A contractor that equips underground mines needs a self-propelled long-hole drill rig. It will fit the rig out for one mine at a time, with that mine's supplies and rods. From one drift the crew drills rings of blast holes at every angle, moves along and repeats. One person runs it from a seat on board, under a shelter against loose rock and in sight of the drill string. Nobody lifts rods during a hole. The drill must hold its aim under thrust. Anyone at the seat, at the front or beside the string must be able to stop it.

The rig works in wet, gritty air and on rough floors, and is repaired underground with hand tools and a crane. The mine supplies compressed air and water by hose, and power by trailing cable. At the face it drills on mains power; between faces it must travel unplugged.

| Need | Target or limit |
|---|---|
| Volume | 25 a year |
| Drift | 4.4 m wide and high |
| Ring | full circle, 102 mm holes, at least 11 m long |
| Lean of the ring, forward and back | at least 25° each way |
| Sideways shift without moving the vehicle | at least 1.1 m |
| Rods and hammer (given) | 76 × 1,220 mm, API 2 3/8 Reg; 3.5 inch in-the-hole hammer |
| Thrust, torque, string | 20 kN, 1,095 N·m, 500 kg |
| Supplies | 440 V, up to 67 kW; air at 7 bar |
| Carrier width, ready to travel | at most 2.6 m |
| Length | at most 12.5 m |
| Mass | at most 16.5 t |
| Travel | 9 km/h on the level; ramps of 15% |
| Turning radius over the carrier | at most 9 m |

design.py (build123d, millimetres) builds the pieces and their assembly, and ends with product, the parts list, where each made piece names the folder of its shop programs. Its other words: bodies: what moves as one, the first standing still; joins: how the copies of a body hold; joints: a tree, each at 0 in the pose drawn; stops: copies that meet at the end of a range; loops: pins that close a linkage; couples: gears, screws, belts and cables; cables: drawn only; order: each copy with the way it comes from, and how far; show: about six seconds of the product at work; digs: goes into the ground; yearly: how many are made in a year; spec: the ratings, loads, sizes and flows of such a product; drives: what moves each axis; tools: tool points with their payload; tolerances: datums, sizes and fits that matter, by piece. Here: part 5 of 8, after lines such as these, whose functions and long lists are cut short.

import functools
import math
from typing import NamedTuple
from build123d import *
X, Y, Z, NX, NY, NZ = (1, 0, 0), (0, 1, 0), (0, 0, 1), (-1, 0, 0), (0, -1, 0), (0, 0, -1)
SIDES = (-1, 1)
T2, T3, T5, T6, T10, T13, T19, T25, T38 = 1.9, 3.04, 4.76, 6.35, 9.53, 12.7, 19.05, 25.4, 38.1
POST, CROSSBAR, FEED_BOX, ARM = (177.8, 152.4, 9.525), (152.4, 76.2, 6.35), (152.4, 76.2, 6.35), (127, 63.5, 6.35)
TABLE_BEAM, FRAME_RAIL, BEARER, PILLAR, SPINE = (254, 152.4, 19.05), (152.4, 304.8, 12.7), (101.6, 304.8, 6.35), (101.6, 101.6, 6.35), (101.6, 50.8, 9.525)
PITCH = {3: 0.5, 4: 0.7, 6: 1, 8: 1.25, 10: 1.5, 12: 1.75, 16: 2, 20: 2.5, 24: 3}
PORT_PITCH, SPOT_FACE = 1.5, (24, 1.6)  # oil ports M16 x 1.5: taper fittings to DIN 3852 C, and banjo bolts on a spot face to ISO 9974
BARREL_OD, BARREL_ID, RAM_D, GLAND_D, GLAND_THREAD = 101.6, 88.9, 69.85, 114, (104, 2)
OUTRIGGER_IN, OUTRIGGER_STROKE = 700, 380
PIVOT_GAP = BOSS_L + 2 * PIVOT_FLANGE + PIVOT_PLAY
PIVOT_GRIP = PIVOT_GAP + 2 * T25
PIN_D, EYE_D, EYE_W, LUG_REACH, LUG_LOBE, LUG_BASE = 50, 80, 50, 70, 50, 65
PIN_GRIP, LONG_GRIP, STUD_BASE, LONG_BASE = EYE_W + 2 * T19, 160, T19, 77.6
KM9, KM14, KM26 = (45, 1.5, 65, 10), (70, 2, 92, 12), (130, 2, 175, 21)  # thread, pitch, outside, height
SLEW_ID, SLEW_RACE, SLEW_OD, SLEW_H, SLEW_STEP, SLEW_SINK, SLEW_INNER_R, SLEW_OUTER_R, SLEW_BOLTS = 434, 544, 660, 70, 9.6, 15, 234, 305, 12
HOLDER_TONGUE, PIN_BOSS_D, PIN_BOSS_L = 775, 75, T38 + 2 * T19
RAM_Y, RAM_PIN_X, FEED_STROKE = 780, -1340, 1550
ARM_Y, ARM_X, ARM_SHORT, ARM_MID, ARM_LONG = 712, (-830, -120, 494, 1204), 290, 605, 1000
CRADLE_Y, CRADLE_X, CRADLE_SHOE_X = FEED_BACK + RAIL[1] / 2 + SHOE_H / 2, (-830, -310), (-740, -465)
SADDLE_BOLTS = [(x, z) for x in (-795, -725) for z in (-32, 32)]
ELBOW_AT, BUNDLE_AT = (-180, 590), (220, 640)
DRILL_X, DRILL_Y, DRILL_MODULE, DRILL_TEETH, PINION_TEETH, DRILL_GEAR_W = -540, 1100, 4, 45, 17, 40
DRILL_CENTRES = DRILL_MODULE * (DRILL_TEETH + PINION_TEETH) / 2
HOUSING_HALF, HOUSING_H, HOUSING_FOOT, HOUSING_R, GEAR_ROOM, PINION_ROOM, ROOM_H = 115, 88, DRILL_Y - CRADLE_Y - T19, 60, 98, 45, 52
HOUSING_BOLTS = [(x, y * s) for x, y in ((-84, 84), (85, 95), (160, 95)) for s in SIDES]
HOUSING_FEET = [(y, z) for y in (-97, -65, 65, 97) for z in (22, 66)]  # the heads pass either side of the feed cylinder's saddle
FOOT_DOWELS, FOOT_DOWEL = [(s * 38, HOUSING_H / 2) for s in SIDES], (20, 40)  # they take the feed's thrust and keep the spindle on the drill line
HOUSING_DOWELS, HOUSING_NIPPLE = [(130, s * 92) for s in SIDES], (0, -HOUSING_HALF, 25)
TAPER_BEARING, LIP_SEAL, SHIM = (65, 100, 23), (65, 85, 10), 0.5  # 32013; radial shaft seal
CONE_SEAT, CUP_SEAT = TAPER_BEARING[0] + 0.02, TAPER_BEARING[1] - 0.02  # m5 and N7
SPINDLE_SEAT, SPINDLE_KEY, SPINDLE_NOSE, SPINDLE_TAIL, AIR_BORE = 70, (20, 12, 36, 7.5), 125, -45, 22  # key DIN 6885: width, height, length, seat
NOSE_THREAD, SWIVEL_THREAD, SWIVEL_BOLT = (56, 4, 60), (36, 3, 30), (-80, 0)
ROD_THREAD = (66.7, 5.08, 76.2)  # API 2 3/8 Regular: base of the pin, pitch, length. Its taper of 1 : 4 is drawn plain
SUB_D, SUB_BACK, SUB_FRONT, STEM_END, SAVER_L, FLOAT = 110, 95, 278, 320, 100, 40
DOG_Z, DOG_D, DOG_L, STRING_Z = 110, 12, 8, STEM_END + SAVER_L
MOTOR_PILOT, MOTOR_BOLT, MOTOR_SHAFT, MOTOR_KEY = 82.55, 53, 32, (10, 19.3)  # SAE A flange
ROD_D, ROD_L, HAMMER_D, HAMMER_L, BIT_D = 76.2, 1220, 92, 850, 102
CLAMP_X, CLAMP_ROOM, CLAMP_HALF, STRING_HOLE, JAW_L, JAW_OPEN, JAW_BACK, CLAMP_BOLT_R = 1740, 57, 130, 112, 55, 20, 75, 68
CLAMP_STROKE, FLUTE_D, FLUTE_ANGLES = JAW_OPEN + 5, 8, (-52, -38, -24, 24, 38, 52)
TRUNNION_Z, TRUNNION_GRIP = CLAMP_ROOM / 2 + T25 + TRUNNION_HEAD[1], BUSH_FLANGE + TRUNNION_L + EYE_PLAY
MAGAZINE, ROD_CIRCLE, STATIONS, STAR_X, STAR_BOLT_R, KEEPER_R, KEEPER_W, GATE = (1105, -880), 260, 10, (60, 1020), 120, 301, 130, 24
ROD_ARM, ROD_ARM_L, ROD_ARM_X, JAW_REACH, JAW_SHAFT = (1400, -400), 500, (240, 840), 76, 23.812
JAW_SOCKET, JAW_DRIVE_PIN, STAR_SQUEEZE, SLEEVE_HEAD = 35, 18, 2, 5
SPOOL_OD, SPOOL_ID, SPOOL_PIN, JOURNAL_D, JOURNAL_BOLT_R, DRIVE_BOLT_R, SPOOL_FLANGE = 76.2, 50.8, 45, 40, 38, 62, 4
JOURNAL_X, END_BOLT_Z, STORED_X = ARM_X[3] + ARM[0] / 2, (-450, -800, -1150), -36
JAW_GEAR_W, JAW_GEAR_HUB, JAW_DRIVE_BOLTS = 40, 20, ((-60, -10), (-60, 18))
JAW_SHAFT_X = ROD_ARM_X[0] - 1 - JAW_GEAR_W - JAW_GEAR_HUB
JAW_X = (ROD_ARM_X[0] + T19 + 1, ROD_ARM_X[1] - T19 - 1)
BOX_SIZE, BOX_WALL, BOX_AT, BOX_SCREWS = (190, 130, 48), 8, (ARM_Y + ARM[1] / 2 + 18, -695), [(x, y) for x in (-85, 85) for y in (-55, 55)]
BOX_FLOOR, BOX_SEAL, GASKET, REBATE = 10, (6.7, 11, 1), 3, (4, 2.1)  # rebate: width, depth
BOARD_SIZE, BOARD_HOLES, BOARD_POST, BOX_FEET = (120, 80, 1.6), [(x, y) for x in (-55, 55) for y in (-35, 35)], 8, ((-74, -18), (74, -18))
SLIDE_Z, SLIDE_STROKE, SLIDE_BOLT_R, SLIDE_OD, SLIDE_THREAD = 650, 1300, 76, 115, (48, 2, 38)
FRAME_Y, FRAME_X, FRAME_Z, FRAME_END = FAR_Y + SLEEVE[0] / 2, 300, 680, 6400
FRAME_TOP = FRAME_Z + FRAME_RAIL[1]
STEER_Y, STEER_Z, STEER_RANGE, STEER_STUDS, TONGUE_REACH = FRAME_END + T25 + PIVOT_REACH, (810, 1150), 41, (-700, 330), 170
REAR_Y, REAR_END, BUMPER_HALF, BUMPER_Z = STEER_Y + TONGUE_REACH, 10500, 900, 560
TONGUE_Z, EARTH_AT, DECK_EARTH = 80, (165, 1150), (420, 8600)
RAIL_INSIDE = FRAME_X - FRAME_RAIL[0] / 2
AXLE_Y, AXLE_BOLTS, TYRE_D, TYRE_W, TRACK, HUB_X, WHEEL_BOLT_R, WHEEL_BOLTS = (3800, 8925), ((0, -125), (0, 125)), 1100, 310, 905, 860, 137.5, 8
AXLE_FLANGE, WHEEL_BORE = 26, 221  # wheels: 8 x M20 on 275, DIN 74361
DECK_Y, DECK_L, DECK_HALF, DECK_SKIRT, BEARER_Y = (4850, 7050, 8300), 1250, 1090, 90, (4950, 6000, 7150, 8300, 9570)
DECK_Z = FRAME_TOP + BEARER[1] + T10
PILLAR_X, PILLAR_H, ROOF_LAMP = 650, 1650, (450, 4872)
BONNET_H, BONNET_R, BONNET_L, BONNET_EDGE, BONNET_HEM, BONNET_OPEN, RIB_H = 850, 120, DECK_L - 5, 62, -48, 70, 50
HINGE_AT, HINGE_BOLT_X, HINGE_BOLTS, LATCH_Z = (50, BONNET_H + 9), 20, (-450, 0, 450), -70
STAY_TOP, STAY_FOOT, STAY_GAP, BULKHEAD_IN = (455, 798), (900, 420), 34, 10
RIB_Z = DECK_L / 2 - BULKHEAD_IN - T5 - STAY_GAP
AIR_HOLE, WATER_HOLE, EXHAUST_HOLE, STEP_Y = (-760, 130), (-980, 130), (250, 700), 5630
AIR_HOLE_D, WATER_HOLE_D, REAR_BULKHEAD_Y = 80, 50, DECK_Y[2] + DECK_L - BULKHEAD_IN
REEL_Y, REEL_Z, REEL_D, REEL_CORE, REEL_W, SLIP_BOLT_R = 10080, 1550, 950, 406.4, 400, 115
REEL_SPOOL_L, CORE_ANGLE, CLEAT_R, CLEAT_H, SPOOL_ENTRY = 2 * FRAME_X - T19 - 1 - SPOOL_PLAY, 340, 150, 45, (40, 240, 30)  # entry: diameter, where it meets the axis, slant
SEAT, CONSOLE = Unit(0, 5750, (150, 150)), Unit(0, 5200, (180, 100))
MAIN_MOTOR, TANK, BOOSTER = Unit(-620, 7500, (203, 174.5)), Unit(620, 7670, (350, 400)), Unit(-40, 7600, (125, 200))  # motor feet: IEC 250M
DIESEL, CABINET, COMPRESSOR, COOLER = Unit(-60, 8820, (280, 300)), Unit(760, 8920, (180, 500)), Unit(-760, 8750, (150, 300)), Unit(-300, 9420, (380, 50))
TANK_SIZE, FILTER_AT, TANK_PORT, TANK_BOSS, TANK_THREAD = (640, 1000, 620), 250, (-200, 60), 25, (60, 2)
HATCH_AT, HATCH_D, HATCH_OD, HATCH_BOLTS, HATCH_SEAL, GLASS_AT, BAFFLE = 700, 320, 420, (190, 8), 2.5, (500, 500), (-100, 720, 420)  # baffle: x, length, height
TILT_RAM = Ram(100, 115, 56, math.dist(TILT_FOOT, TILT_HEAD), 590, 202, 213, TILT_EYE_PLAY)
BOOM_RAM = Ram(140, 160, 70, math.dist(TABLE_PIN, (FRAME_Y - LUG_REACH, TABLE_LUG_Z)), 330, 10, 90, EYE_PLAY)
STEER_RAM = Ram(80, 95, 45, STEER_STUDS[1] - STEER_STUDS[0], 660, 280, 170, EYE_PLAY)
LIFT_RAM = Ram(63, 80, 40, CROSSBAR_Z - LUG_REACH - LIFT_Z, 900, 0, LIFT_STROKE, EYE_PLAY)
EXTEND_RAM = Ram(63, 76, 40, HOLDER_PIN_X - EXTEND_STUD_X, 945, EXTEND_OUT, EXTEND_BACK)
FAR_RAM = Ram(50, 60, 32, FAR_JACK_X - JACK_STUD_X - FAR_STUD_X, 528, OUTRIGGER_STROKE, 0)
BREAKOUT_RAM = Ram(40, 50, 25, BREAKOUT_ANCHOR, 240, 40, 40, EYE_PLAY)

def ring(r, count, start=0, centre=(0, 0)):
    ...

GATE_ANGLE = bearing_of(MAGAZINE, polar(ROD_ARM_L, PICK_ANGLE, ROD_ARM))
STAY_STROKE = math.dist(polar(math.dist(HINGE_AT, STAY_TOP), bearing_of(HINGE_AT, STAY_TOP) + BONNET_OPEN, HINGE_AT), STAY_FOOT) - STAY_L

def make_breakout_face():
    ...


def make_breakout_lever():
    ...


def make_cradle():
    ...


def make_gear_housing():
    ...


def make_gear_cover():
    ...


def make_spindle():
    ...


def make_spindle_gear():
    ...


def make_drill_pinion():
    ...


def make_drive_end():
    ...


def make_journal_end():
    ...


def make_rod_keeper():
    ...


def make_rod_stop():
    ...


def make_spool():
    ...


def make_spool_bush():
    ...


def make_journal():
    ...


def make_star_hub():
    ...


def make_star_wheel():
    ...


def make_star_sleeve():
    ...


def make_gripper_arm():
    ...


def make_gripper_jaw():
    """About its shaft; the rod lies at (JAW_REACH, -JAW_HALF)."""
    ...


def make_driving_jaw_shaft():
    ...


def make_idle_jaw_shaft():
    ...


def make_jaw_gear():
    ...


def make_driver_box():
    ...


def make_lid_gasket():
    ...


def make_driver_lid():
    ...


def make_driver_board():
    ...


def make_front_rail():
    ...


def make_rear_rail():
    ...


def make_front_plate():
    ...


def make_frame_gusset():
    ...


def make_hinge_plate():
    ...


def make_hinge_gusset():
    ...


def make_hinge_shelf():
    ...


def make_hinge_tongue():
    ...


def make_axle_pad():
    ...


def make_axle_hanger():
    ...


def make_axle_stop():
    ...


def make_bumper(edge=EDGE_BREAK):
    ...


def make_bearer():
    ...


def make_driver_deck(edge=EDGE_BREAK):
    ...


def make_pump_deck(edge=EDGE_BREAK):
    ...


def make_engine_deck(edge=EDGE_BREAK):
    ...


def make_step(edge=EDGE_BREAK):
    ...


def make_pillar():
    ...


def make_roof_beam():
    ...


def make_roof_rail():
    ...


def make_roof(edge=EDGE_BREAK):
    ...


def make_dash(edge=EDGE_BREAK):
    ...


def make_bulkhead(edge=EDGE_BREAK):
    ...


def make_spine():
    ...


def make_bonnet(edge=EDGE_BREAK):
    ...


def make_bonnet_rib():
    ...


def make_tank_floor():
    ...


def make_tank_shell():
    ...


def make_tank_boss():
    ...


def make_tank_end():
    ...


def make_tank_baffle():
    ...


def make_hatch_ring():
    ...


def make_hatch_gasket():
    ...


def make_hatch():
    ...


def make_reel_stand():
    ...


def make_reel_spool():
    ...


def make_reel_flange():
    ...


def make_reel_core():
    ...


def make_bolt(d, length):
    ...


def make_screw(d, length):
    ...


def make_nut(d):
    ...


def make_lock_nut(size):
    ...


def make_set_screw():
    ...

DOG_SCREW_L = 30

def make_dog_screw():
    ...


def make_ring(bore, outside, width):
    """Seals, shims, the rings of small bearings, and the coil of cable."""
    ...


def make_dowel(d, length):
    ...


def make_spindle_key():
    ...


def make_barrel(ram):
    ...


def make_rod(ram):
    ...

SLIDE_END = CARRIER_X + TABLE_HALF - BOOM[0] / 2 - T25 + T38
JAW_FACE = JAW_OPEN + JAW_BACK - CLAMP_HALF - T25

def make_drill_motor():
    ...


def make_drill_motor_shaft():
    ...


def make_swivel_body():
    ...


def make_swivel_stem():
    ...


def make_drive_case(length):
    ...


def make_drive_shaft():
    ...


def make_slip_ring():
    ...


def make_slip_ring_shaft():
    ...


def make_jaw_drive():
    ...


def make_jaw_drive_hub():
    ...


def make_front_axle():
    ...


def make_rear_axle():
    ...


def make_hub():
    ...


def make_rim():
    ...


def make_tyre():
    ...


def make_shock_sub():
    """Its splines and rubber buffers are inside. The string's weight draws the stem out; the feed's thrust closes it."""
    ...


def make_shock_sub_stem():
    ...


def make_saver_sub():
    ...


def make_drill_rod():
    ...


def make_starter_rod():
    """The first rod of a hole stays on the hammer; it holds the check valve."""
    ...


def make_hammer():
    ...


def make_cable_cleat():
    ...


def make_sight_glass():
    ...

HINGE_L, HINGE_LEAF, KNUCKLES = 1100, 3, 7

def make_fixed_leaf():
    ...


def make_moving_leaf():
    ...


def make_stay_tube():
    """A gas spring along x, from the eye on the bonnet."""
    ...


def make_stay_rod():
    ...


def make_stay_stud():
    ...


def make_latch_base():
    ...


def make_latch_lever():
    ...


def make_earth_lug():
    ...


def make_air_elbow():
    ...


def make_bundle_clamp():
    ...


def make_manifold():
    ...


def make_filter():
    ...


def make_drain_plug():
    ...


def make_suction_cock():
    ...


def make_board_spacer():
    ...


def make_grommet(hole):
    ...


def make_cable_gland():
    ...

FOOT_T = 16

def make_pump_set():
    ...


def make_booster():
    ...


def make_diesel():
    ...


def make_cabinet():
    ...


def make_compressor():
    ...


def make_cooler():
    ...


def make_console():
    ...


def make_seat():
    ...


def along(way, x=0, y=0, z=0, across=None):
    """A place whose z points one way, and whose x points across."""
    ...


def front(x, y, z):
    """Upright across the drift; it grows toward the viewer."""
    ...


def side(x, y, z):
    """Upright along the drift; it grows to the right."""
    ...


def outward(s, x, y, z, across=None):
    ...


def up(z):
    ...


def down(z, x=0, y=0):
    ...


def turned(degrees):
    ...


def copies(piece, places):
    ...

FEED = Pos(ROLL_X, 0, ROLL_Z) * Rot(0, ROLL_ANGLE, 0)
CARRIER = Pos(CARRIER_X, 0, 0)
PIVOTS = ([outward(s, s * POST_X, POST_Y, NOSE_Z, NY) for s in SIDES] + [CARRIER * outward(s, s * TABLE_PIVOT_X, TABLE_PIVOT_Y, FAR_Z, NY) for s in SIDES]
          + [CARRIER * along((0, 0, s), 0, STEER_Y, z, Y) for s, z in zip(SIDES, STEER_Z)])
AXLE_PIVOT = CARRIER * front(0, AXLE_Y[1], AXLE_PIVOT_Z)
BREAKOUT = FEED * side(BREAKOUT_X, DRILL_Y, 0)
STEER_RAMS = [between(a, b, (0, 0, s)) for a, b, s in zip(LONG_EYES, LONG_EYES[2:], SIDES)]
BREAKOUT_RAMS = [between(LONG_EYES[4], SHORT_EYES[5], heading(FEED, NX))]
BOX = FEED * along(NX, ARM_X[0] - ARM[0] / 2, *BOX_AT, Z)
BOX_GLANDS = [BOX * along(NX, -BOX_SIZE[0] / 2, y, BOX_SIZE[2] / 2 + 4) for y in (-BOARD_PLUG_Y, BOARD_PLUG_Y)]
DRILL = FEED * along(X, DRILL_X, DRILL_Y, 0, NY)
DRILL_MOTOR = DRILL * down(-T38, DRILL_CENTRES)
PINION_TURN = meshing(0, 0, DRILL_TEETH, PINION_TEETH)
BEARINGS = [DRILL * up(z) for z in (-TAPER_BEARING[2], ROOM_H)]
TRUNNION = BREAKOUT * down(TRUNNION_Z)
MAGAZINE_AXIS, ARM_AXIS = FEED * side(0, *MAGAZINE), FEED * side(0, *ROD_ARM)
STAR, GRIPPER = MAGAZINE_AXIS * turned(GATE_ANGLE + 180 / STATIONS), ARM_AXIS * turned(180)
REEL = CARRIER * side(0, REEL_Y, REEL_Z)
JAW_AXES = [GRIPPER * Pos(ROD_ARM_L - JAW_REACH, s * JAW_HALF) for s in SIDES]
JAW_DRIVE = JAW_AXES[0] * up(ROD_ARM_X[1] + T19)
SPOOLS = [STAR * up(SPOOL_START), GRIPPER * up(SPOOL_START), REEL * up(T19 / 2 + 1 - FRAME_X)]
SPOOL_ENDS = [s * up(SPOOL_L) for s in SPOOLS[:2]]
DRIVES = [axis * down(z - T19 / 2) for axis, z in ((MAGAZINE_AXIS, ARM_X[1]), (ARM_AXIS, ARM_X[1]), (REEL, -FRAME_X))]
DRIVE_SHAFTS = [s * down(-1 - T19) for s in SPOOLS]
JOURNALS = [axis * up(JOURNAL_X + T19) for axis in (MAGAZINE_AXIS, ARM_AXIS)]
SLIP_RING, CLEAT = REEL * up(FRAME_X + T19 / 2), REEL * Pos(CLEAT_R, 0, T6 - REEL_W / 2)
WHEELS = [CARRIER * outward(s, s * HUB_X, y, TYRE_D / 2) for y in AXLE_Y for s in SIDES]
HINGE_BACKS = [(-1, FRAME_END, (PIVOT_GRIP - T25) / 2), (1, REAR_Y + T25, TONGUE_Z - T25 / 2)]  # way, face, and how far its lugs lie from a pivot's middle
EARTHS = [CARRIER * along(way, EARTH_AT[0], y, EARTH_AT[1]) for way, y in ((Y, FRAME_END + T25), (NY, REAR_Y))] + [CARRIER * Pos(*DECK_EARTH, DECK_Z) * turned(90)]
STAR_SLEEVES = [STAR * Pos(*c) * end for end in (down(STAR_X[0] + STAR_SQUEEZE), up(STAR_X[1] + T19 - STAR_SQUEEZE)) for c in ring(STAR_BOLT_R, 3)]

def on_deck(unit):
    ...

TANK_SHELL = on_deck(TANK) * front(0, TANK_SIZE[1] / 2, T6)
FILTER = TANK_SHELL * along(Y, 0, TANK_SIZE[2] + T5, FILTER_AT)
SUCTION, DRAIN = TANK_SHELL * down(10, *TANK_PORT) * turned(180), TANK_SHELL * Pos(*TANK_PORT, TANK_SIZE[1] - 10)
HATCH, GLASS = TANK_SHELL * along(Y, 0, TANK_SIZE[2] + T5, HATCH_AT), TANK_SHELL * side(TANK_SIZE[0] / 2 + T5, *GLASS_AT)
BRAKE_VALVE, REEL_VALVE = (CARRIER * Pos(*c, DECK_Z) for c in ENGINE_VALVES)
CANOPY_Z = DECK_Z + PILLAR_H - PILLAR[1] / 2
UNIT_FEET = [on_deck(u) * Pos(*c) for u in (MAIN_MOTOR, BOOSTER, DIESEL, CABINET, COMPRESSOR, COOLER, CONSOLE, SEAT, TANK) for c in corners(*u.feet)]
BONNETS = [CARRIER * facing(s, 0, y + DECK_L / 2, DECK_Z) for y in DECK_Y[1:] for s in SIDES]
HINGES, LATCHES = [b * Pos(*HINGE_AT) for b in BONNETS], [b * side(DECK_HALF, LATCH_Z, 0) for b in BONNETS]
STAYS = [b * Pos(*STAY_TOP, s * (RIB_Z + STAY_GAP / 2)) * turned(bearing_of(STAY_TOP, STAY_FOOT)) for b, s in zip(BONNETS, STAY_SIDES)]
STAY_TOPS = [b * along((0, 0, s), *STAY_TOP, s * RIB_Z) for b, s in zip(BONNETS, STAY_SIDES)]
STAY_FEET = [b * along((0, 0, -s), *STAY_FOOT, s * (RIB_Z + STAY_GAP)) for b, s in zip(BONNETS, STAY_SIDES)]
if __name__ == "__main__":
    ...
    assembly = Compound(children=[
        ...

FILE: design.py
        TRUNNION * down(-TRUNNION_GRIP) * make_lock_nut(KM26),  # Trunnion nut-1
        BREAKOUT * up(CLAMP_ROOM / 2) * make_breakout_lever(),  # Breakout lever-1
        BREAKOUT * up(-CLAMP_ROOM / 2 - T25) * make_breakout_face(),  # Breakout face-1
        BREAKOUT_RAMS[0] * make_barrel(BREAKOUT_RAM),  # Breakout barrel-1
        BREAKOUT_RAMS[0] * make_rod(BREAKOUT_RAM),  # Breakout rod-1
        # valve driver
        BOX * make_driver_box(),  # Driver box-1
        BOX * up(BOX_SIZE[2]) * make_driver_lid(),  # Driver lid-1
        BOX * up(BOX_SIZE[2] - REBATE[1]) * make_lid_gasket(),  # Lid gasket-1
        BOX * up(BOX_FLOOR + BOARD_POST) * make_driver_board(),  # Driver board-1
        *copies(make_board_spacer(), [BOX * Pos(*c, BOX_FLOOR) for c in BOARD_HOLES]),  # Board spacer
        *copies(make_screw(3, 6), [BOX * Pos(*c, BOX_FLOOR + BOARD_POST + BOARD_SIZE[2]) for c in BOARD_HOLES]),  # Board screw
        *copies(make_screw(4, 12), [BOX * Pos(*c, BOX_SIZE[2] + T3) for c in BOX_SCREWS]),  # Lid screw
        *copies(make_ring(*BOX_SEAL), [BOX * Pos(*c, BOX_FLOOR) for c in BOX_FEET]),  # Box washer
        *copies(make_screw(6, 20), [BOX * Pos(*c, BOX_FLOOR + BOX_SEAL[2]) for c in BOX_FEET]),  # Driver box screw
        *copies(make_cable_gland(), BOX_GLANDS),  # Cable gland
        # cradle and drill head
        FEED * front(0, CRADLE_Y + T19, 0) * make_cradle(),  # Cradle-1
        *copies(make_bolt(16, 40), [FEED * along(Y, x, CRADLE_Y + T19, z) for x, z in SADDLE_BOLTS] + [FEED * front(DRILL_X + x, CRADLE_Y, z) for z, x in HOUSING_FEET]),  # Cradle bolt
        *copies(make_dowel(*FOOT_DOWEL), [FEED * along(Y, DRILL_X + x, CRADLE_Y, z) for z, x in FOOT_DOWELS]),  # Housing dowel
        FEED * along(Y, ELBOW_AT[0], CRADLE_Y + T19, ELBOW_AT[1]) * make_air_elbow(),  # Air elbow-1
        FEED * along(Y, BUNDLE_AT[0], CRADLE_Y + T19, BUNDLE_AT[1]) * make_bundle_clamp(),  # Bundle clamp-1
        DRILL * make_gear_housing(),  # Gear housing-1
        DRILL * up(-T38) * make_gear_cover(),  # Gear cover-1
        *copies(make_screw(12, 60), [DRILL * down(-T38, *c) for c in HOUSING_BOLTS]),  # Gear cover screw
        *copies(make_dowel(10, 60), [DRILL * Pos(*c, -T38) for c in HOUSING_DOWELS]),  # Gear cover pin
        BEARINGS[0] * up(-SHIM) * make_ring(90, TAPER_BEARING[1] - 0.2, SHIM),  # Bearing shim-1
        DRILL * make_spindle(),  # Spindle-1
        DRILL * Pos(SPINDLE_SEAT / 2 - SPINDLE_KEY[3], 0, 5) * make_spindle_key(),  # Spindle key-1
        DRILL * make_spindle_gear(),  # Spindle gear-1
        *copies(make_ring(TAPER_BEARING[0], 83.8, TAPER_BEARING[2]), BEARINGS),  # Bearing cone
        *copies(make_ring(84, *TAPER_BEARING[1:]), BEARINGS),  # Bearing cup
        *copies(make_ring(*LIP_SEAL), [DRILL * up(z) for z in (-T38, HOUSING_H - LIP_SEAL[2])]),  # Lip seal
        DRILL_MOTOR * make_drill_motor(),  # Drill motor-1
        DRILL_MOTOR * turned(-PINION_TURN) * make_drill_motor_shaft(),  # Drill motor shaft-1
        DRILL * Pos(DRILL_CENTRES, 0, 5) * turned(PINION_TURN) * make_drill_pinion(),  # Drill pinion-1
        *copies(make_screw(12, 40), [DRILL_MOTOR * Pos(0, s * MOTOR_BOLT, 16) for s in SIDES] + [DRILL * down(-T38 - 10, *SWIVEL_BOLT)]),  # Drill motor screw
        DRILL * make_swivel_body(),  # Swivel body-1
        DRILL * make_swivel_stem(),  # Swivel stem-1
        *copies(make_drill_rod(), [STAR * Pos(*c, STORED_X) for c in ring(ROD_CIRCLE, STATIONS)]),  # Drill rod
        DRILL * make_shock_sub(),  # Shock sub-1
        DRILL * make_shock_sub_stem(),  # Shock sub stem-1
        *copies(make_dog_screw(), [DRILL * along((0, s, 0), 0, s * (CONE_SEAT / 2 - DOG_L + DOG_SCREW_L), DOG_Z) for s in SIDES]),  # Dog screw
        DRILL * up(STEM_END) * make_saver_sub(),  # Saver sub-1
        DRILL * up(STRING_Z) * make_starter_rod(),  # Starter rod-1
        DRILL * up(STRING_Z + ROD_L) * make_hammer(),  # Hammer-1
        # magazine, rod arm and cable reel
        FEED * side(ARM_X[1] - T19 / 2, 0, 0) * make_drive_end(),  # Drive end-1
        FEED * side(JOURNAL_X, 0, 0) * make_journal_end(),  # Journal end-1
        *copies(make_bolt(16, 150), [FEED * along(NX, JOURNAL_X - ARM[0], ARM_Y + ARM[1] / 2, z) for z in END_BOLT_Z]),  # Journal end bolt
        *copies(make_rod_keeper(), [MAGAZINE_AXIS * up(x) * turned(GATE_ANGLE + GATE / 2) for x in (ARM_X[1] + T19 / 2, JOURNAL_X - KEEPER_W)]),  # Rod keeper
        MAGAZINE_AXIS * up(STORED_X - T6) * make_rod_stop(),  # Rod stop-1
        *copies(make_spool(), SPOOLS[:2]),  # Spool
        SPOOLS[2] * make_reel_spool(),  # Reel spool-1
        *copies(make_spool_bush(), SPOOL_ENDS),  # Spool bush
        *copies(make_journal(), JOURNALS),  # Journal
        *copies(make_bolt(12, 30), [j * Pos(*c, 14) for j in JOURNALS for c in ring(JOURNAL_BOLT_R, 2, 45)]),  # Journal bolt
        DRIVES[0] * make_drive_case(260),  # Magazine motor-1
        DRIVES[1] * make_drive_case(220),  # Rod arm actuator-1
        DRIVES[2] * make_drive_case(240),  # Reel motor-1
        DRIVE_SHAFTS[0] * make_drive_shaft(),  # Magazine motor shaft-1
        DRIVE_SHAFTS[1] * make_drive_shaft(),  # Rod arm actuator shaft-1
        DRIVE_SHAFTS[2] * make_drive_shaft(),  # Reel motor shaft-1
        *copies(make_screw(12, 30), [d * Pos(*c, 14) for d, r in zip(DRIVES + [SLIP_RING], [DRIVE_BOLT_R] * 3 + [SLIP_BOLT_R]) for c in ring(r, 4, 45)]),  # Drive screw
        *copies(make_dowel(16, 80), [s * side(-40, 0, SPOOL_PIN) for s in SPOOLS]),  # Spool pin
        *copies(make_star_hub(), [STAR * up(x) for x in (STAR_X[0] + T19, STAR_X[1] - T13)]),  # Star hub
        *copies(make_star_wheel(), [STAR * up(x) for x in STAR_X]),  # Star wheel
        *copies(make_star_sleeve(), STAR_SLEEVES),  # Star sleeve
        *copies(make_bolt(12, 35), [s * up(SLEEVE_HEAD) for s in STAR_SLEEVES]),  # Star bolt
        *copies(make_gripper_arm(), [GRIPPER * up(x) for x in ROD_ARM_X]),  # Gripper arm
        JAW_AXES[0] * up(JAW_SHAFT_X) * make_driving_jaw_shaft(),  # Driving jaw shaft-1
        JAW_AXES[1] * up(JAW_SHAFT_X) * make_idle_jaw_shaft(),  # Idle jaw shaft-1

        *copies(make_gripper_jaw(), [JAW_AXES[0] * down(x + T19) for x in JAW_X] + [JAW_AXES[1] * up(x) for x in JAW_X]),  # Gripper jaw
        *copies(make_jaw_gear(), [a * up(JAW_SHAFT_X) * turned(90) for a in JAW_AXES]),  # Jaw gear
        *copies(make_dowel(8, 50), [a * front(0, 25, x) for a in JAW_AXES for x in (JAW_SHAFT_X + JAW_GEAR_HUB / 2, JAW_X[0] + T19 / 2, JAW_X[1] + T19 / 2)]),  # Jaw pin
        JAW_DRIVE * front(0, 17.5, JAW_DRIVE_PIN) * make_dowel(8, 35),  # Jaw drive pin-1
        JAW_DRIVE * make_jaw_drive(),  # Gripper actuator-1
        JAW_DRIVE * make_jaw_drive_hub(),  # Gripper actuator hub-1
        *copies(make_screw(10, 25), [JAW_DRIVE * Pos(*c, 10) for c in JAW_DRIVE_BOLTS]),  # Gripper actuator screw
        *copies(make_reel_stand(), [REEL * up(s * FRAME_X - T19 / 2) for s in SIDES]),  # Reel stand
        SLIP_RING * make_slip_ring(),  # Slip ring-1
        SLIP_RING * make_slip_ring_shaft(),  # Slip ring shaft-1
        SPOOLS[2] * side((SPOOL_ID - 0.2) / 2 + 16, 0, REEL_SPOOL_L - SPOOL_PIN) * make_set_screw(),  # Slip ring screw-1
        *copies(make_reel_flange(), [REEL * up(x) for x in (-REEL_W / 2, REEL_W / 2 - T6)]),  # Reel flange
        REEL * up(T6 - REEL_W / 2) * turned(180 - CORE_ANGLE / 2) * make_reel_core(),  # Reel core-1
        CLEAT * make_cable_cleat(),  # Cable cleat-1
        CLEAT * down(-T6) * make_bolt(12, 30),  # Cleat bolt-1
        REEL * up(T6 - REEL_W / 2) * make_ring(REEL_CORE, 800, REEL_W - 2 * T6),  # Trailing cable-1
        # carrier
        CARRIER * front(0, FRAME_Y + T25, 0) * make_front_plate(),  # Front plate-1
        *copies(make_front_rail(), [CARRIER * along(Y, s * FRAME_X, FRAME_Y + T25, FRAME_Z + FRAME_RAIL[1] / 2) for s in SIDES]),  # Front rail
        *copies(make_rear_rail(), [CARRIER * along(Y, s * FRAME_X, REAR_Y + T25, FRAME_Z + FRAME_RAIL[1] / 2) for s in SIDES]),  # Rear rail
        *copies(make_frame_gusset(), [CARRIER * side(x, FRAME_Y + T25, 0) for x in (-RAIL_INSIDE, RAIL_INSIDE - T25)]),  # Frame gusset
        *copies(make_hinge_plate(), [CARRIER * front(0, y + T25, 0) for y in (FRAME_END, REAR_Y)]),  # Hinge plate
        *copies(make_hinge_shelf(), [CARRIER * Pos(0, y + 80 * way, z + s * lug - T19 / 2) for way, y, lug in HINGE_BACKS for z in STEER_Z for s in SIDES]),  # Hinge shelf
        *copies(make_hinge_gusset(), [CARRIER * outward(way, s * (RAIL_INSIDE - T19 / 2) - way * T19 / 2, y, 0, (0, way, 0)) for way, y, _ in HINGE_BACKS for s in SIDES]),  # Hinge gusset
        *copies(make_hinge_tongue(), [p * up(z) for p in PIVOTS[4:] for z in (-TONGUE_Z, TONGUE_Z - T25)]),  # Hinge tongue
        *copies(make_earth_lug(), EARTHS),  # Earth lug
        *copies(make_bolt(8, 12), [e * up(3) for e in EARTHS]),  # Earth bolt
        *copies(make_barrel(STEER_RAM), STEER_RAMS),  # Steering barrel
        *copies(make_rod(STEER_RAM), STEER_RAMS),  # Steering rod
        *copies(make_axle_pad(), [CARRIER * Pos(s * FRAME_X, AXLE_Y[0], FRAME_Z - T25) for s in SIDES]),  # Axle pad
        CARRIER * Pos(0, AXLE_Y[0], TYRE_D / 2) * make_front_axle(),  # Front axle-1
        *copies(make_bolt(24, 50), [CARRIER * down(FRAME_Z - T25 - AXLE_FLANGE, s * FRAME_X + a, AXLE_Y[0] + b) for s in SIDES for a, b in AXLE_BOLTS]),  # Axle bolt
        CARRIER * Pos(0, AXLE_Y[1], TYRE_D / 2) * make_rear_axle(),  # Rear axle-1
        *copies(make_axle_hanger(), [AXLE_PIVOT * up(z) for z in (-PIVOT_GRIP / 2, PIVOT_GAP / 2)]),  # Axle hanger
        *copies(make_axle_stop(), [CARRIER * Pos(s * FRAME_X, AXLE_Y[1], FRAME_Z - T6) for s in SIDES]),  # Axle stop
        CARRIER * front(0, REAR_END + T38, 0) * make_bumper(),  # Bumper-1
        *copies(make_hub(), WHEELS),  # Wheel hub
        *copies(make_rim(), WHEELS),  # Rim
        *copies(make_tyre(), WHEELS),  # Tyre
        *copies(make_bolt(20, 40), [w * Pos(*c, 14) for w in WHEELS for c in ring(WHEEL_BOLT_R, WHEEL_BOLTS)]),  # Wheel bolt
        *copies(make_bearer(), [CARRIER * side(40 - DECK_HALF, y, FRAME_TOP + BEARER[1] / 2) for y in BEARER_Y]),  # Bearer
        CARRIER * front(0, DECK_Y[0] + DECK_L, DECK_Z) * make_driver_deck(),  # Driver deck-1
        CARRIER * front(0, DECK_Y[1] + DECK_L, DECK_Z) * make_pump_deck(),  # Pump deck-1
        CARRIER * front(0, DECK_Y[2] + DECK_L, DECK_Z) * make_engine_deck(),  # Engine deck-1
        *copies(make_pillar(), [CARRIER * Pos(s * PILLAR_X, y, DECK_Z) for y in BEARER_Y[:2] for s in SIDES]),  # Pillar
        *copies(make_roof_rail(), [CARRIER * along(Y, s * PILLAR_X, BEARER_Y[0] + PILLAR[1] / 2, CANOPY_Z) for s in SIDES]),  # Roof rail
        *copies(make_roof_beam(), [CARRIER * side(PILLAR[0] / 2 - PILLAR_X, y, CANOPY_Z) for y in (BEARER_Y[0], sum(BEARER_Y[:2]) / 2, BEARER_Y[1])]),  # Roof beam
        CARRIER * front(0, DECK_Y[0] + DECK_L, DECK_Z + PILLAR_H) * make_roof(),  # Roof-1
        CARRIER * Pos(0, BEARER_Y[0], DECK_Z) * make_dash(),  # Dash-1
        CARRIER * side(DECK_HALF - T10 - T19, STEP_Y, 0) * make_step(),  # Step-1
        *copies(make_bulkhead(), [CARRIER * front(0, y, DECK_Z) for y in (DECK_Y[1] + BULKHEAD_IN + T5, REAR_BULKHEAD_Y)]),  # Bulkhead
        CARRIER * front(0, REAR_BULKHEAD_Y, DECK_Z) * Pos(*AIR_HOLE) * make_grommet(AIR_HOLE_D),  # Air grommet-1
        CARRIER * front(0, REAR_BULKHEAD_Y, DECK_Z) * Pos(*WATER_HOLE) * make_grommet(WATER_HOLE_D),  # Water grommet-1
        CARRIER * along(Y, 0, DECK_Y[1] + BULKHEAD_IN + T5, DECK_Z + BONNET_H - SPINE[1] / 2, NX) * make_spine(),  # Spine-1
        *copies(make_bonnet(), [b * up(-BONNET_L / 2) for b in BONNETS]),  # Bonnet
        *copies(make_bonnet_rib(), [b * up(z) for b in BONNETS for z in (-RIB_Z, RIB_Z - T6)]),  # Bonnet rib
        *copies(make_fixed_leaf(), HINGES),  # Fixed leaf
        *copies(make_moving_leaf(), HINGES),  # Moving leaf
        *copies(make_bolt(8, 12), [b * along(Y, HINGE_BOLT_X, BONNET_H + HINGE_LEAF, z) for b in BONNETS for z in HINGE_BOLTS]),  # Bonnet bolt
        *copies(make_stay_tube(), STAYS),  # Gas spring tube
        *copies(make_stay_rod(), STAYS),  # Gas spring rod
        *copies(make_stay_stud(), STAY_TOPS + STAY_FEET),  # Gas spring stud
        *copies(make_bolt(8, 16), [s * down(-T6) for s in STAY_TOPS] + [s * down(-T5) for s in STAY_FEET]),  # Gas spring bolt
        *copies(make_latch_base(), LATCHES),  # Latch base
        *copies(make_latch_lever(), LATCHES),  # Latch lever
        on_deck(TANK) * make_tank_floor(),  # Tank floor-1
        TANK_SHELL * make_tank_shell(),  # Tank shell-1
        *copies(make_tank_end(), [TANK_SHELL * up(z) for z in (10, TANK_SIZE[1] - 10 - T5)]),  # Tank end
        TANK_SHELL * along(NX, BAFFLE[0], 0, 10 + T5, Z) * make_tank_baffle(),  # Tank baffle-1
        *copies(make_tank_boss(), [FILTER, SUCTION, DRAIN, GLASS]),  # Tank boss
        HATCH * make_hatch_ring(),  # Hatch ring-1
        HATCH * up(T13) * make_hatch_gasket(),  # Hatch gasket-1
        HATCH * up(T13 + HATCH_SEAL) * make_hatch(),  # Hatch-1
        *copies(make_bolt(10, 20), [HATCH * Pos(*c, T13 + HATCH_SEAL + T6) for c in ring(*HATCH_BOLTS)]),  # Hatch bolt
        GLASS * up(TANK_BOSS) * make_sight_glass(),  # Sight glass-1
        FILTER * up(TANK_BOSS) * make_filter(),  # Return filter-1
        SUCTION * up(TANK_BOSS) * make_suction_cock(),  # Suction cock-1
        DRAIN * up(TANK_BOSS) * make_drain_plug(),  # Drain plug-1
        *copies(make_bolt(16, 40), [f * up(T6) for f in UNIT_FEET[-4:]]),  # Tank bolt
        on_deck(MAIN_MOTOR) * make_pump_set(),  # Pump set-1
        on_deck(BOOSTER) * make_booster(),  # Water booster-1
        on_deck(DIESEL) * make_diesel(),  # Diesel-1
        BRAKE_VALVE * make_manifold(),  # Brake valve-1
        REEL_VALVE * make_manifold(),  # Reel valve-1
        *copies(make_screw(8, 50), [v * Pos(0, s * 30, 42) for v in (BRAKE_VALVE, REEL_VALVE) for s in SIDES]),  # Engine valve screw
        on_deck(CABINET) * make_cabinet(),  # Switch cabinet-1
        on_deck(COMPRESSOR) * make_compressor(),  # Compressor-1
        on_deck(COOLER) * make_cooler(),  # Oil cooler-1
        on_deck(CONSOLE) * make_console(),  # Console-1
        on_deck(SEAT) * make_seat(),  # Seat-1
        *copies(make_bolt(16, 50), [f * up(FOOT_T) for f in UNIT_FEET[:-4]]),  # Unit bolt
        *copies(make_nut(16), [f * down(-T10) for f in UNIT_FEET]),  # Unit nut
    ])

# ---------------------------------------------------------------- the product

GREY, YELLOW, ZINC, STEEL, RUBBER = "#3b3e41 paint", "#e2b007 paint", "zinc steel", "steel", "black rubber"
S355, S235, C45, ALLOY, BRONZE = "structural steel S355", "mild steel S235", "steel C45", "alloy steel 42CrMo4", "phosphor bronze"


def each(names):
    """Copies by name: "Shoe-1..4, Liner-2"."""
    found = []
    for name, _, numbers in (item.strip().rpartition("-") for item in names.split(",")):
        first, _, last = numbers.partition("..")
        found += [f"{name}-{k}" for k in range(int(first), int(last or first) + 1)]
    return found


def made(material, finish, names, **more):
    return {name: {"folder": name.lower().replace(" ", "_"), "material": material, "finish": finish, **more} for name in names.split(", ")}


def painted_both(material, name, yellow_name, **more):
    """One piece, grey on a jack and yellow on a stinger."""
    grey = made(material, GREY, name, **more)
    return grey | {yellow_name: grey[name] | {"finish": YELLOW}}


def bought(name, finish, kilograms, **more):
    return {"bought": name, "finish": finish, "grams": round(1000 * kilograms, 1), "material": "steel", **more}


def cylinder(name, bore, rod, stroke, finish, barrel_kg, rod_kg, barrel=None, rod_more=None, fitted=""):
    unit = f"hydraulic cylinder {bore}/{rod} x {stroke}, 250 bar, with load-holding valve{fitted}"
    return {f"{name} barrel": bought(unit, finish, barrel_kg, **barrel or {}), f"{name} rod": bought(unit, "chrome", rod_kg, **rod_more or {})}


def ram_pieces(name, ram, finish, barrel_kg, rod_kg, fitted=""):
    return cylinder(name, ram.bore, ram.rod, ram.back + ram.out, finish, barrel_kg, rod_kg, fitted=fitted)


def thread(male, d, start, end, pitch=None, at=(0, 0)):
    return {"male": male, "d": d, "pitch": pitch or PITCH[d], "from": [*at, start], "to": [*at, end]}


def stud(d, length, pitch=None):
    return {"threads": [thread(True, d, 0, -length, pitch)]}


def lock_thread(size, z):
    return {"threads": [thread(True, size[0], z - 2.65, z - size[3] - 2.5, size[1])]}


def rod_thread(male, z=0, way=1):
    d, pitch, length = ROD_THREAD
    return thread(male, d, z, z + way * (length if male else length + 3), pitch)


TANK_STUD = stud(TANK_THREAD[0], 20, TANK_THREAD[1])
AXLE = "axle with planetary gearbox hubs, wet spring brakes and a hydrostatic motor"
SENSOR = " and CAN stroke sensor"
THROUGH_ROD = ", ports in the rod's eye" + SENSOR
SHOCK_SUB = "floating shock sub 110, splined, with 40 mm of float between rubber buffers, box M56 x 4 to box API 2 3/8 Reg"
SLIP_RING_NAME = "slip ring 4 x 125 A, 690 V, IP66, hollow shaft in its own flange bearing"
GAS_SPRING = f"gas spring 14/28, 750 N, stroke {STAY_STROKE:.0f}, with its two studs"
ROLL_MOTOR = "hydraulic gear motor 2.5 kN m with planetary gearbox, spring brake and forged pinion shaft, module 6, 22 teeth"
DRILL_MOTOR_NAME = "orbital hydraulic motor 160 cm3, SAE A, with CAN speed sensor"
SLEW = "slewing bearing, four-point, sealed, 434 x 660 x 80, with two dowel holes, one of them oblong"
GEAR_MOTOR = "hydraulic gear motor 900 N m with planetary gearbox, spring brake and CAN encoder"
ARM_ACTUATOR = "helical hydraulic rotary actuator 600 N m with load-holding valve, adjustable end stops and CAN angle sensor"
JAW_ACTUATOR = "hydraulic rotary actuator 200 N m, 110 degrees, with load-holding valve"

pieces = (
    made(S355, GREY, "Jack tube, Jack plate, Jack cheek, Barrel seat, Jack cap, Gland guard, Outrigger beam, Near sleeve, Far sleeve, Pivot lug, Pivot boss, Eye lug, Boom, Nose tie, Lamp bracket, Carriage plate, "
         "Carriage web, Carriage boss, Table beam, Table flange, Table arm, Post, Post foot, Toe plate, Lift rail, Column plate, Column tie, Lamp shelf, Head plate, Crossbar, Valve shelf, Guard hoop, "
         "Low stack plate, Top stack plate, Neck cheek, Neck deck, Roll plate, Front plate, Front rail, Rear rail, Frame gusset, Hinge plate, Hinge shelf, Hinge gusset, Hinge tongue, Axle pad, Bearer, "
         "Pillar, Spine, Reel stand, Reel spool, Step, Fork beam, Fork leg, Fork tie, Tilt anchor, Post pad, Stack tab, Axle hanger, Axle stop, Bumper, Roof beam, Roof rail")
    | made(S235, GREY, "Nose cover, Cylinder guard, Left head side, Right head side, Cover wrap, Cover front, Case wrap, Case end, Gear guard, Hood, Hood lip, Driver deck, Pump deck, Engine deck, "
           "Tank floor, Tank shell, Tank end, Tank baffle, Hatch ring, Hatch, Reel flange, Reel core, Hose staple, Lower gear guard, Pinion guard, Pinion cap, Hood horn")
    | made(S355, "#8c8e90 paint", "Left table cheek, Right table cheek, Tube plug")
    | made(S355, YELLOW, "Stinger tube, Holder hub, Holder truss, Holder web, Pin boss, Feed boom, Tail plate, Tail lug, Feed tie, Stud tie, Nose plate, Short arm, Box arm, Middle arm, Long arm, Clamp pad, "
           "Shell pad, Thrust block, Stinger strut, Port plate, Valve plate, Valve rib, Fin base, Front fin, Rear fin, Clamp wall, Clamp side, Cradle, Gear housing, Gear cover, Drive end, Journal end, Spool, "
           "Star hub, Gripper arm, Gripper jaw, Jaw guide, Breakout stand, Breakout face, Breakout lever, Trunnion boss")
    | made(S235, YELLOW, "Stinger shell, Rod keeper, Rod stop, Gear shield, Roof, Dash, Bulkhead, Bonnet, Bonnet rib")
    | made(S355, "#a87f0a paint", "Foot, Foot rib")
    | made(S355, STEEL, "Near rail, Far rail")
    | made(S355, ZINC, "Shoe, Star sleeve")
    | made(S355, GREY, "Tank boss", threads=[thread(False, TANK_THREAD[0], 2, TANK_BOSS, TANK_THREAD[1])])
    | painted_both(S355, "Gland cap", "Stinger cap", threads=[thread(False, GLAND_THREAD[0], 30, 80, GLAND_THREAD[1])])
    | painted_both(S355, "Barrel neck", "Stinger neck", threads=[thread(True, GLAND_THREAD[0], 30, 76, GLAND_THREAD[1])])
    | painted_both(S355, "Barrel base", "Stinger base")
    | painted_both(S355, "Barrel clamp", "Stinger clamp")
    | made(C45, "chrome", "Jack rod, Stinger rod")
    | made(ALLOY, "chrome", "Guide tube")
    | made("cast iron", STEEL, "Piston")
    | made("hardened shaft steel", STEEL, "Driving jaw shaft, Idle jaw shaft")
    | made(C45, ZINC, "Stinger tip, Journal")
    | made(ALLOY, STEEL, "Ring gear, Spindle gear, Drill pinion, Jaw gear, Clamp jaw, Guide sleeve")
    | made(ALLOY, STEEL, "Spindle", threads=[thread(True, NOSE_THREAD[0], SPINDLE_NOSE + 8, SPINDLE_NOSE + NOSE_THREAD[2], NOSE_THREAD[1]),
                                             thread(False, SWIVEL_THREAD[0], SPINDLE_TAIL, SPINDLE_TAIL + SWIVEL_THREAD[2], SWIVEL_THREAD[1])])
    | made(ALLOY, ZINC, "Pivot pin", **lock_thread(KM14, -PIVOT_GRIP))
    | made(ALLOY, ZINC, "Eye pin", **lock_thread(KM9, -PIN_GRIP))
    | made(ALLOY, ZINC, "Tail pin", **lock_thread(KM9, -LONG_GRIP))
    | made(ALLOY, ZINC, "Holder pin", **lock_thread(KM9, -PIN_BOSS_L - EYE_W))
    | made(S355, YELLOW, "Trunnion", **lock_thread(KM26, -TRUNNION_GRIP))
    | made(ALLOY, GREY, "Long stud", **lock_thread(KM9, -LONG_BASE - EYE_W))
    | made(S355, GREY, "Short stud", **lock_thread(KM9, -STUD_BASE - EYE_W))
    | made(BRONZE, "bronze", "Guide bush, Pivot bush, Carriage bush, Spool bush, Trunnion bush")
    | made("acetal (POM)", "white plastic", "Liner")
    | made("rubber NBR", RUBBER, "Star wheel")  # its mouths snap over the rods
    | made("rubber NBR", RUBBER, "Hatch gasket")
    | made("foam", RUBBER, "Lid gasket")  # closed-cell and self-adhesive
    | made("aluminium 6061-T6", "aluminium", "Driver box")
    | made("aluminium 5052-H32", "aluminium", "Driver lid")
    | made("FR4", "green plastic", "Driver board")
    # Screws from M12 up are class 10.9. Threads without a nylon insert get thread-locker, and so do the KM nuts and the gland caps.
    | {name: {"bought": size} for size, names in {
        "ISO4762 M3x6": "Board screw", "ISO4762 M4x12": "Lid screw", "ISO4762 M6x20": "Driver box screw", "ISO4762 M8x20": "Valve screw", "ISO4762 M8x50": "Manifold screw, Engine valve screw",
        "ISO4762 M10x16": "Clamp screw", "ISO4762 M10x25": "Gripper actuator screw", "ISO4762 M12x30": "Drive screw, Guide screw", "ISO4762 M12x40": "Clamp jaw screw, Drill motor screw",
        "ISO4762 M12x60": "Gear cover screw", "ISO4762 M16x40": "Slide barrel screw, Roll motor screw, Clamp barrel screw", "ISO4762 M16x90": "Shoe screw", "ISO4762 M16x110": "Slew outer screw",
        "ISO4762 M20x50": "Rod end screw", "ISO4762 M20x60": "Slew inner screw", "ISO4762 M20x110": "Foot screw", "ISO4017 M8x12": "Cylinder guard bolt, Cover bolt, Bonnet bolt, Earth bolt, Stack tab bolt",
        "ISO4017 M8x16": "Gland guard bolt, Gas spring bolt", "ISO4017 M10x16": "Nose cover bolt", "ISO4017 M12x30": "Journal bolt, Cleat bolt", "ISO4017 M12x35": "Star bolt", "ISO4017 M16x40": "Cradle bolt, Tank bolt",
        "ISO4017 M16x50": "Unit bolt", "ISO4017 M16x150": "Journal end bolt", "ISO4017 M20x40": "Wheel bolt", "ISO4017 M20x60": "Plug bolt", "ISO4017 M24x50": "Axle bolt",
        "ISO4017 M24x70": "Table bolt", "ISO4017 M24x210": "Beam bolt", "ISO4017 M24x240": "Sleeve bolt", "ISO7040 M16": "Unit nut", "ISO7040 M24": "Outrigger nut",
        "ISO2338 8x35": "Jaw drive pin", "ISO2338 8x50": "Jaw pin", "ISO2338 10x60": "Gear cover pin", "ISO2338 16x80": "Spool pin", "GLAND M16": "Cable gland",
        "ISO2338 16x60": "Gear dowel", "ISO2338 20x40": "Housing dowel", "ISO4017 M10x20": "Hatch bolt", "ISO7040 M12": "Lamp nut", "ISO4026 M12x16": "Slip ring screw",
    }.items() for name in names.split(", ")}
    | ram_pieces("Far outrigger", FAR_RAM, GREY, 7, 6) | ram_pieces("Tilt", TILT_RAM, GREY, 20, 14) | ram_pieces("Boom", BOOM_RAM, GREY, 27, 15)
    | ram_pieces("Steering", STEER_RAM, GREY, 16, 11) | ram_pieces("Lift", LIFT_RAM, GREY, 17, 12, THROUGH_ROD)
    | ram_pieces("Extension", EXTEND_RAM, YELLOW, 15, 11, THROUGH_ROD) | ram_pieces("Breakout", BREAKOUT_RAM, YELLOW, 4, 3)
    | cylinder("Near outrigger", 50, 32, OUTRIGGER_STROKE, GREY, 6, 6)
    | cylinder("Slide", 100, 63, SLIDE_STROKE, GREY, 35, 37, rod_more={"threads": [thread(True, SLIDE_THREAD[0], SLIDE_END - 4, SLIDE_END + SLIDE_THREAD[2] + 4, SLIDE_THREAD[1])]}, fitted=SENSOR)
    | cylinder("Feed", 80, 50, FEED_STROKE, YELLOW, 48, 29, {"threads": [
        {"male": False, "d": 16, "pitch": 2, "from": [x - RAM_PIN_X, CRADLE_Y - RAM_Y, z], "to": [x - RAM_PIN_X, CRADLE_Y - RAM_Y - 28, z]} for x, z in SADDLE_BOLTS]}, fitted=SENSOR)
    | cylinder("Clamp", 80, 50, CLAMP_STROKE, YELLOW, 11, 3, rod_more={"threads": [thread(False, 12, JAW_FACE, JAW_FACE + 26)]}, fitted=" and pressure switch")
    | {
        "Rod seal": bought("rod seal 70 x 80 x 8", RUBBER, 0.012, material="rubber NBR"),
        "Piston seal": bought("piston T-seal 89 x 79 x 8 with two nylon back-up rings, 345 bar", RUBBER, 0.013, material="rubber NBR"),
        "Bush seal": bought("static gland seal 89 x 82.5 x 5.4", RUBBER, 0.005, material="rubber NBR"),
        "Eye shim": bought("shim ring DIN 988 50 x 62, 0.5 or as the welded fork needs", STEEL, 0.004),
        "Rod wiper": bought("rod wiper 70 x 80 x 7 in a steel case", RUBBER, 0.03, material="rubber NBR"),
        "Tube wiper": bought("rod wiper 178 x 188 x 7 in a steel case", RUBBER, 0.07, material="rubber NBR"),
        "Piston washer": bought("bonded sealing washer M20, 20.7 x 28 x 1.5", ZINC, 0.003),
        "Box washer": bought("bonded sealing washer M6, 6.7 x 11 x 1", ZINC, 0.0005),
        "Bearing shim": bought("laminated shim 90 x 100 x 0.5, peeled to set the end play", STEEL, 0.006),
        "Grease nipple": bought("grease nipple DIN 71412 A M6", ZINC, 0.003, **stud(6, 5.5)),
        "Air grommet": bought("push-in grommet, hole 80, bore 64, panel 5", RUBBER, 0.05, material="rubber NBR"),
        "Water grommet": bought("push-in grommet, hole 50, bore 34, panel 5", RUBBER, 0.03, material="rubber NBR"),
        "Earth lug": bought("cable lug M8, 35 mm2", "copper", 0.02, material="copper"),
        "Lip seal": bought("radial shaft seal 65 x 85 x 10", RUBBER, 0.04, material="rubber NBR"),
        "Port elbow": bought("hydraulic elbow fitting M16 x 1.5", ZINC, 0.1, **stud(16, 10, PORT_PITCH)),
        "Lock valve": bought("pilot-operated check valve on a banjo bolt M16 x 1.5 with its sealing washer, 350 bar", ZINC, 0.45, **stud(16, 10, PORT_PITCH)),
        "Hose coupling": bought("bulkhead hose coupling M24", ZINC, 0.3, **stud(24, 38)),
        "Tee block": bought("double tee block with fittings, 250 bar", ZINC, 1.3, **stud(12, 12)),
        "Hose clip": bought("hose clip 32 on an M8 stud", ZINC, 0.15, **stud(8, 6)),
        "Pull ring": bought("pull ring on an M10 stud", ZINC, 0.12, **stud(10, 16)),
        "Cable cleat": bought("cable cleat 32, M12", "black plastic", 0.15, material="PA6-GF30", threads=[thread(False, 12, 0, 26)]),
        "Pivot nut": bought("lock nut KM14, M70 x 2", ZINC, 0.22, threads=[thread(False, KM14[0], 0, KM14[3], KM14[1])]),
        "Pin nut": bought("lock nut KM9, M45 x 1.5", ZINC, 0.11, threads=[thread(False, KM9[0], 0, KM9[3], KM9[1])]),
        "Stud nut": bought("lock nut KM9, M45 x 1.5", ZINC, 0.11, threads=[thread(False, KM9[0], 0, KM9[3], KM9[1])]),
        "Trunnion nut": bought("lock nut KM26, M130 x 2", ZINC, 1.25, threads=[thread(False, KM26[0], 0, KM26[3], KM26[1])]),
        "Slide nut": bought("hexagon nut M48 x 2, class 10", ZINC, 0.95, threads=[thread(False, SLIDE_THREAD[0], 0, SLIDE_THREAD[2], SLIDE_THREAD[1])]),
        "Dog screw": bought("dog-point set screw ISO 4028 M16 x 30", "blackened steel", 0.035, **stud(16, DOG_SCREW_L - DOG_L)),
        "Spindle key": bought("parallel key DIN 6885 A 20 x 12 x 36", STEEL, 0.06),
        "Bearing cone": bought("taper roller bearing 32013", STEEL, 0.39),
        "Bearing cup": bought("taper roller bearing 32013", STEEL, 0.24),
        "Slew inner ring": bought(SLEW, GREY, 42, threads=[thread(False, 20, 0, 45, at=c) for c in ring(SLEW_INNER_R, SLEW_BOLTS, 15)]),
        "Slew outer ring": bought(SLEW, GREY, 52),
        "Roll motor": bought(ROLL_MOTOR, GREY, 48),
        "Roll motor shaft": bought(ROLL_MOTOR, STEEL, 12),
        "Drill motor": bought(DRILL_MOTOR_NAME, GREY, 9.5),
        "Drill motor shaft": bought(DRILL_MOTOR_NAME, STEEL, 1.2),
        "Magazine motor": bought(GEAR_MOTOR, YELLOW, 16),
        "Magazine motor shaft": bought(GEAR_MOTOR, STEEL, 2.6),
        "Reel motor": bought("hydraulic reel motor 600 N m with brake", GREY, 15),
        "Reel motor shaft": bought("hydraulic reel motor 600 N m with brake", STEEL, 2.6),
        "Slip ring": bought(SLIP_RING_NAME, GREY, 24),
        "Slip ring shaft": bought(SLIP_RING_NAME, STEEL, 2),
        "Rod arm actuator": bought(ARM_ACTUATOR, YELLOW, 14),
        "Rod arm actuator shaft": bought(ARM_ACTUATOR, STEEL, 2.6),
        "Gripper actuator": bought(JAW_ACTUATOR, YELLOW, 2.4),
        "Gripper actuator hub": bought(JAW_ACTUATOR, STEEL, 0.45),
        "Swivel body": bought("air swivel DN25, 25 bar", ZINC, 2.8),
        "Swivel stem": bought("air swivel DN25, 25 bar", ZINC, 0.55, threads=[thread(True, SWIVEL_THREAD[0], SPINDLE_TAIL, SPINDLE_TAIL + SWIVEL_THREAD[2] - 2, SWIVEL_THREAD[1])]),
        "Shock sub": bought(SHOCK_SUB, "blackened steel", 8, threads=[thread(False, NOSE_THREAD[0], SPINDLE_NOSE, SPINDLE_NOSE + NOSE_THREAD[2] + 3, NOSE_THREAD[1]), *(
            {"male": False, "d": 16, "pitch": 2, "from": [0, s * SUB_D / 2, DOG_Z], "to": [0, s * CONE_SEAT / 2, DOG_Z]} for s in SIDES)]),
        "Shock sub stem": bought(SHOCK_SUB, STEEL, 2.5, threads=[rod_thread(False, STEM_END, -1)]),
        "Saver sub": bought("saver sub 76, pin to pin API 2 3/8 Reg", "blackened steel", 6, threads=[rod_thread(True, 0, -1), rod_thread(True, SAVER_L)]),
        "Drill rod": bought("drill pipe 76 x 1220, pin and box API 2 3/8 Reg", "blackened steel", 19),
        "Starter rod": bought("starter pipe 76 x 1220, API 2 3/8 Reg, with check valve", "blackened steel", 20, threads=[rod_thread(False), rod_thread(True, ROD_L)]),
        "Hammer": bought("in-the-hole hammer 3.5 inch, API 2 3/8 Reg, with 102 mm button bit", "blackened steel", 34, threads=[rod_thread(False)]),
        "Front axle": bought(AXLE, GREY, 420),
        "Rear axle": bought(AXLE, GREY, 440),  # with a trunnion in sealed bushes, in place of the pads
        "Wheel hub": bought(AXLE, GREY, 70, threads=[thread(False, 20, 0, -28, at=c) for c in ring(WHEEL_BOLT_R, WHEEL_BOLTS)]),
        "Rim": bought("mine wheel 12.00 R20", YELLOW, 55),
        "Tyre": bought("mine wheel 12.00 R20", RUBBER, 110, material="rubber NR"),
        "Air elbow": bought("air hose swivel elbow DN32 on a post", YELLOW, 5, **stud(24, 18)),
        "Bundle clamp": bought("hose bundle clamp 96", YELLOW, 2, **stud(24, 18)),
        "Valve bank": bought("proportional valve bank, 6 sections, with pressure sensors, CAN, 24 V 60 W", "blackened steel", 24),
        "Manifold": bought("solenoid valve block, 24 V 20 W", YELLOW, 1.5),
        "Brake valve": bought("brake release valve block with monitored spools, dumps when its coil is off, 24 V 20 W", GREY, 1.5),
        "Reel valve": bought("solenoid valve block with tension relief, 24 V 20 W", GREY, 1.5),
        "Accumulator": bought("diaphragm accumulator 1.4 l, 250 bar", YELLOW, 5, **stud(24, 12)),
        "Return filter": bought("return filter with breather and filler, 200 l/min", GREY, 5, **TANK_STUD),
        "Suction cock": bought("angle ball valve DN50", "brass", 3, material="brass", **TANK_STUD),
        "Drain plug": bought("magnetic drain plug M60 x 2 with its seal", ZINC, 0.9, **TANK_STUD),
        "Sight glass": bought("oil level sight glass M60 x 2", "aluminium", 0.25, material="aluminium", **TANK_STUD),
        "Fixed leaf": bought("steel piano hinge 1100 x 100 x 3, pin 8", YELLOW, 2.3),
        "Moving leaf": bought("steel piano hinge 1100 x 100 x 3, pin 8", YELLOW, 1.6),
        "Gas spring tube": bought(GAS_SPRING, "black paint", 0.7),
        "Gas spring rod": bought(GAS_SPRING, "chrome", 0.6),
        "Gas spring stud": bought(GAS_SPRING, ZINC, 0.04, threads=[thread(False, 8, 0, 14)]),
        "Latch base": bought("turn latch with friction spring, M8", ZINC, 0.03, **stud(8, 9)),
        "Latch lever": bought("turn latch with friction spring, M8", ZINC, 0.1),
        "Red lamp": bought("LED warning lamp 24 V 5 W", "#ff2010 plastic", 0.35, material="PC", **stud(12, 9)),
        "Work lamp": bought("LED work lamp 24 V 40 W", "black paint", 1.1, material="aluminium", threads=[thread(True, 12, 0, 30)]),
        "Work lamp lens": bought("LED work lamp 24 V 40 W", "white plastic", 0.07, material="PC"),
        "Stop box": bought("emergency stop button in a box, two channels", "yellow plastic", 0.25, material="PC", **stud(20, 12)),
        "Stop button": bought("emergency stop button in a box, two channels", "red plastic", 0.03, material="PC"),

        "Inclinometer": bought("two-axis inclinometer, CAN, 24 V 1 W", "aluminium", 0.3, material="aluminium", **stud(20, 12)),
        "Roll encoder": bought("magnetic absolute encoder M24, CAN, 24 V 1 W", STEEL, 0.4, **stud(24, 60)),
        "Encoder magnet": bought("encoder magnet on an M8 stud", STEEL, 0.035, **stud(8, 12)),
        "Board spacer": bought("hexagon spacer M3 x 8", "brass", 0.002, material="brass", threads=[thread(True, 3, 0, -5), thread(False, 3, BOARD_POST, BOARD_POST - 6)]),
        "Guard reflector": bought("reflective marker strip 50 x 780", "#d8343c plastic", 0.025, material="PVC"),
        "Cover reflector": bought("reflective marker strip 50 x 760", "#d8343c plastic", 0.025, material="PVC"),
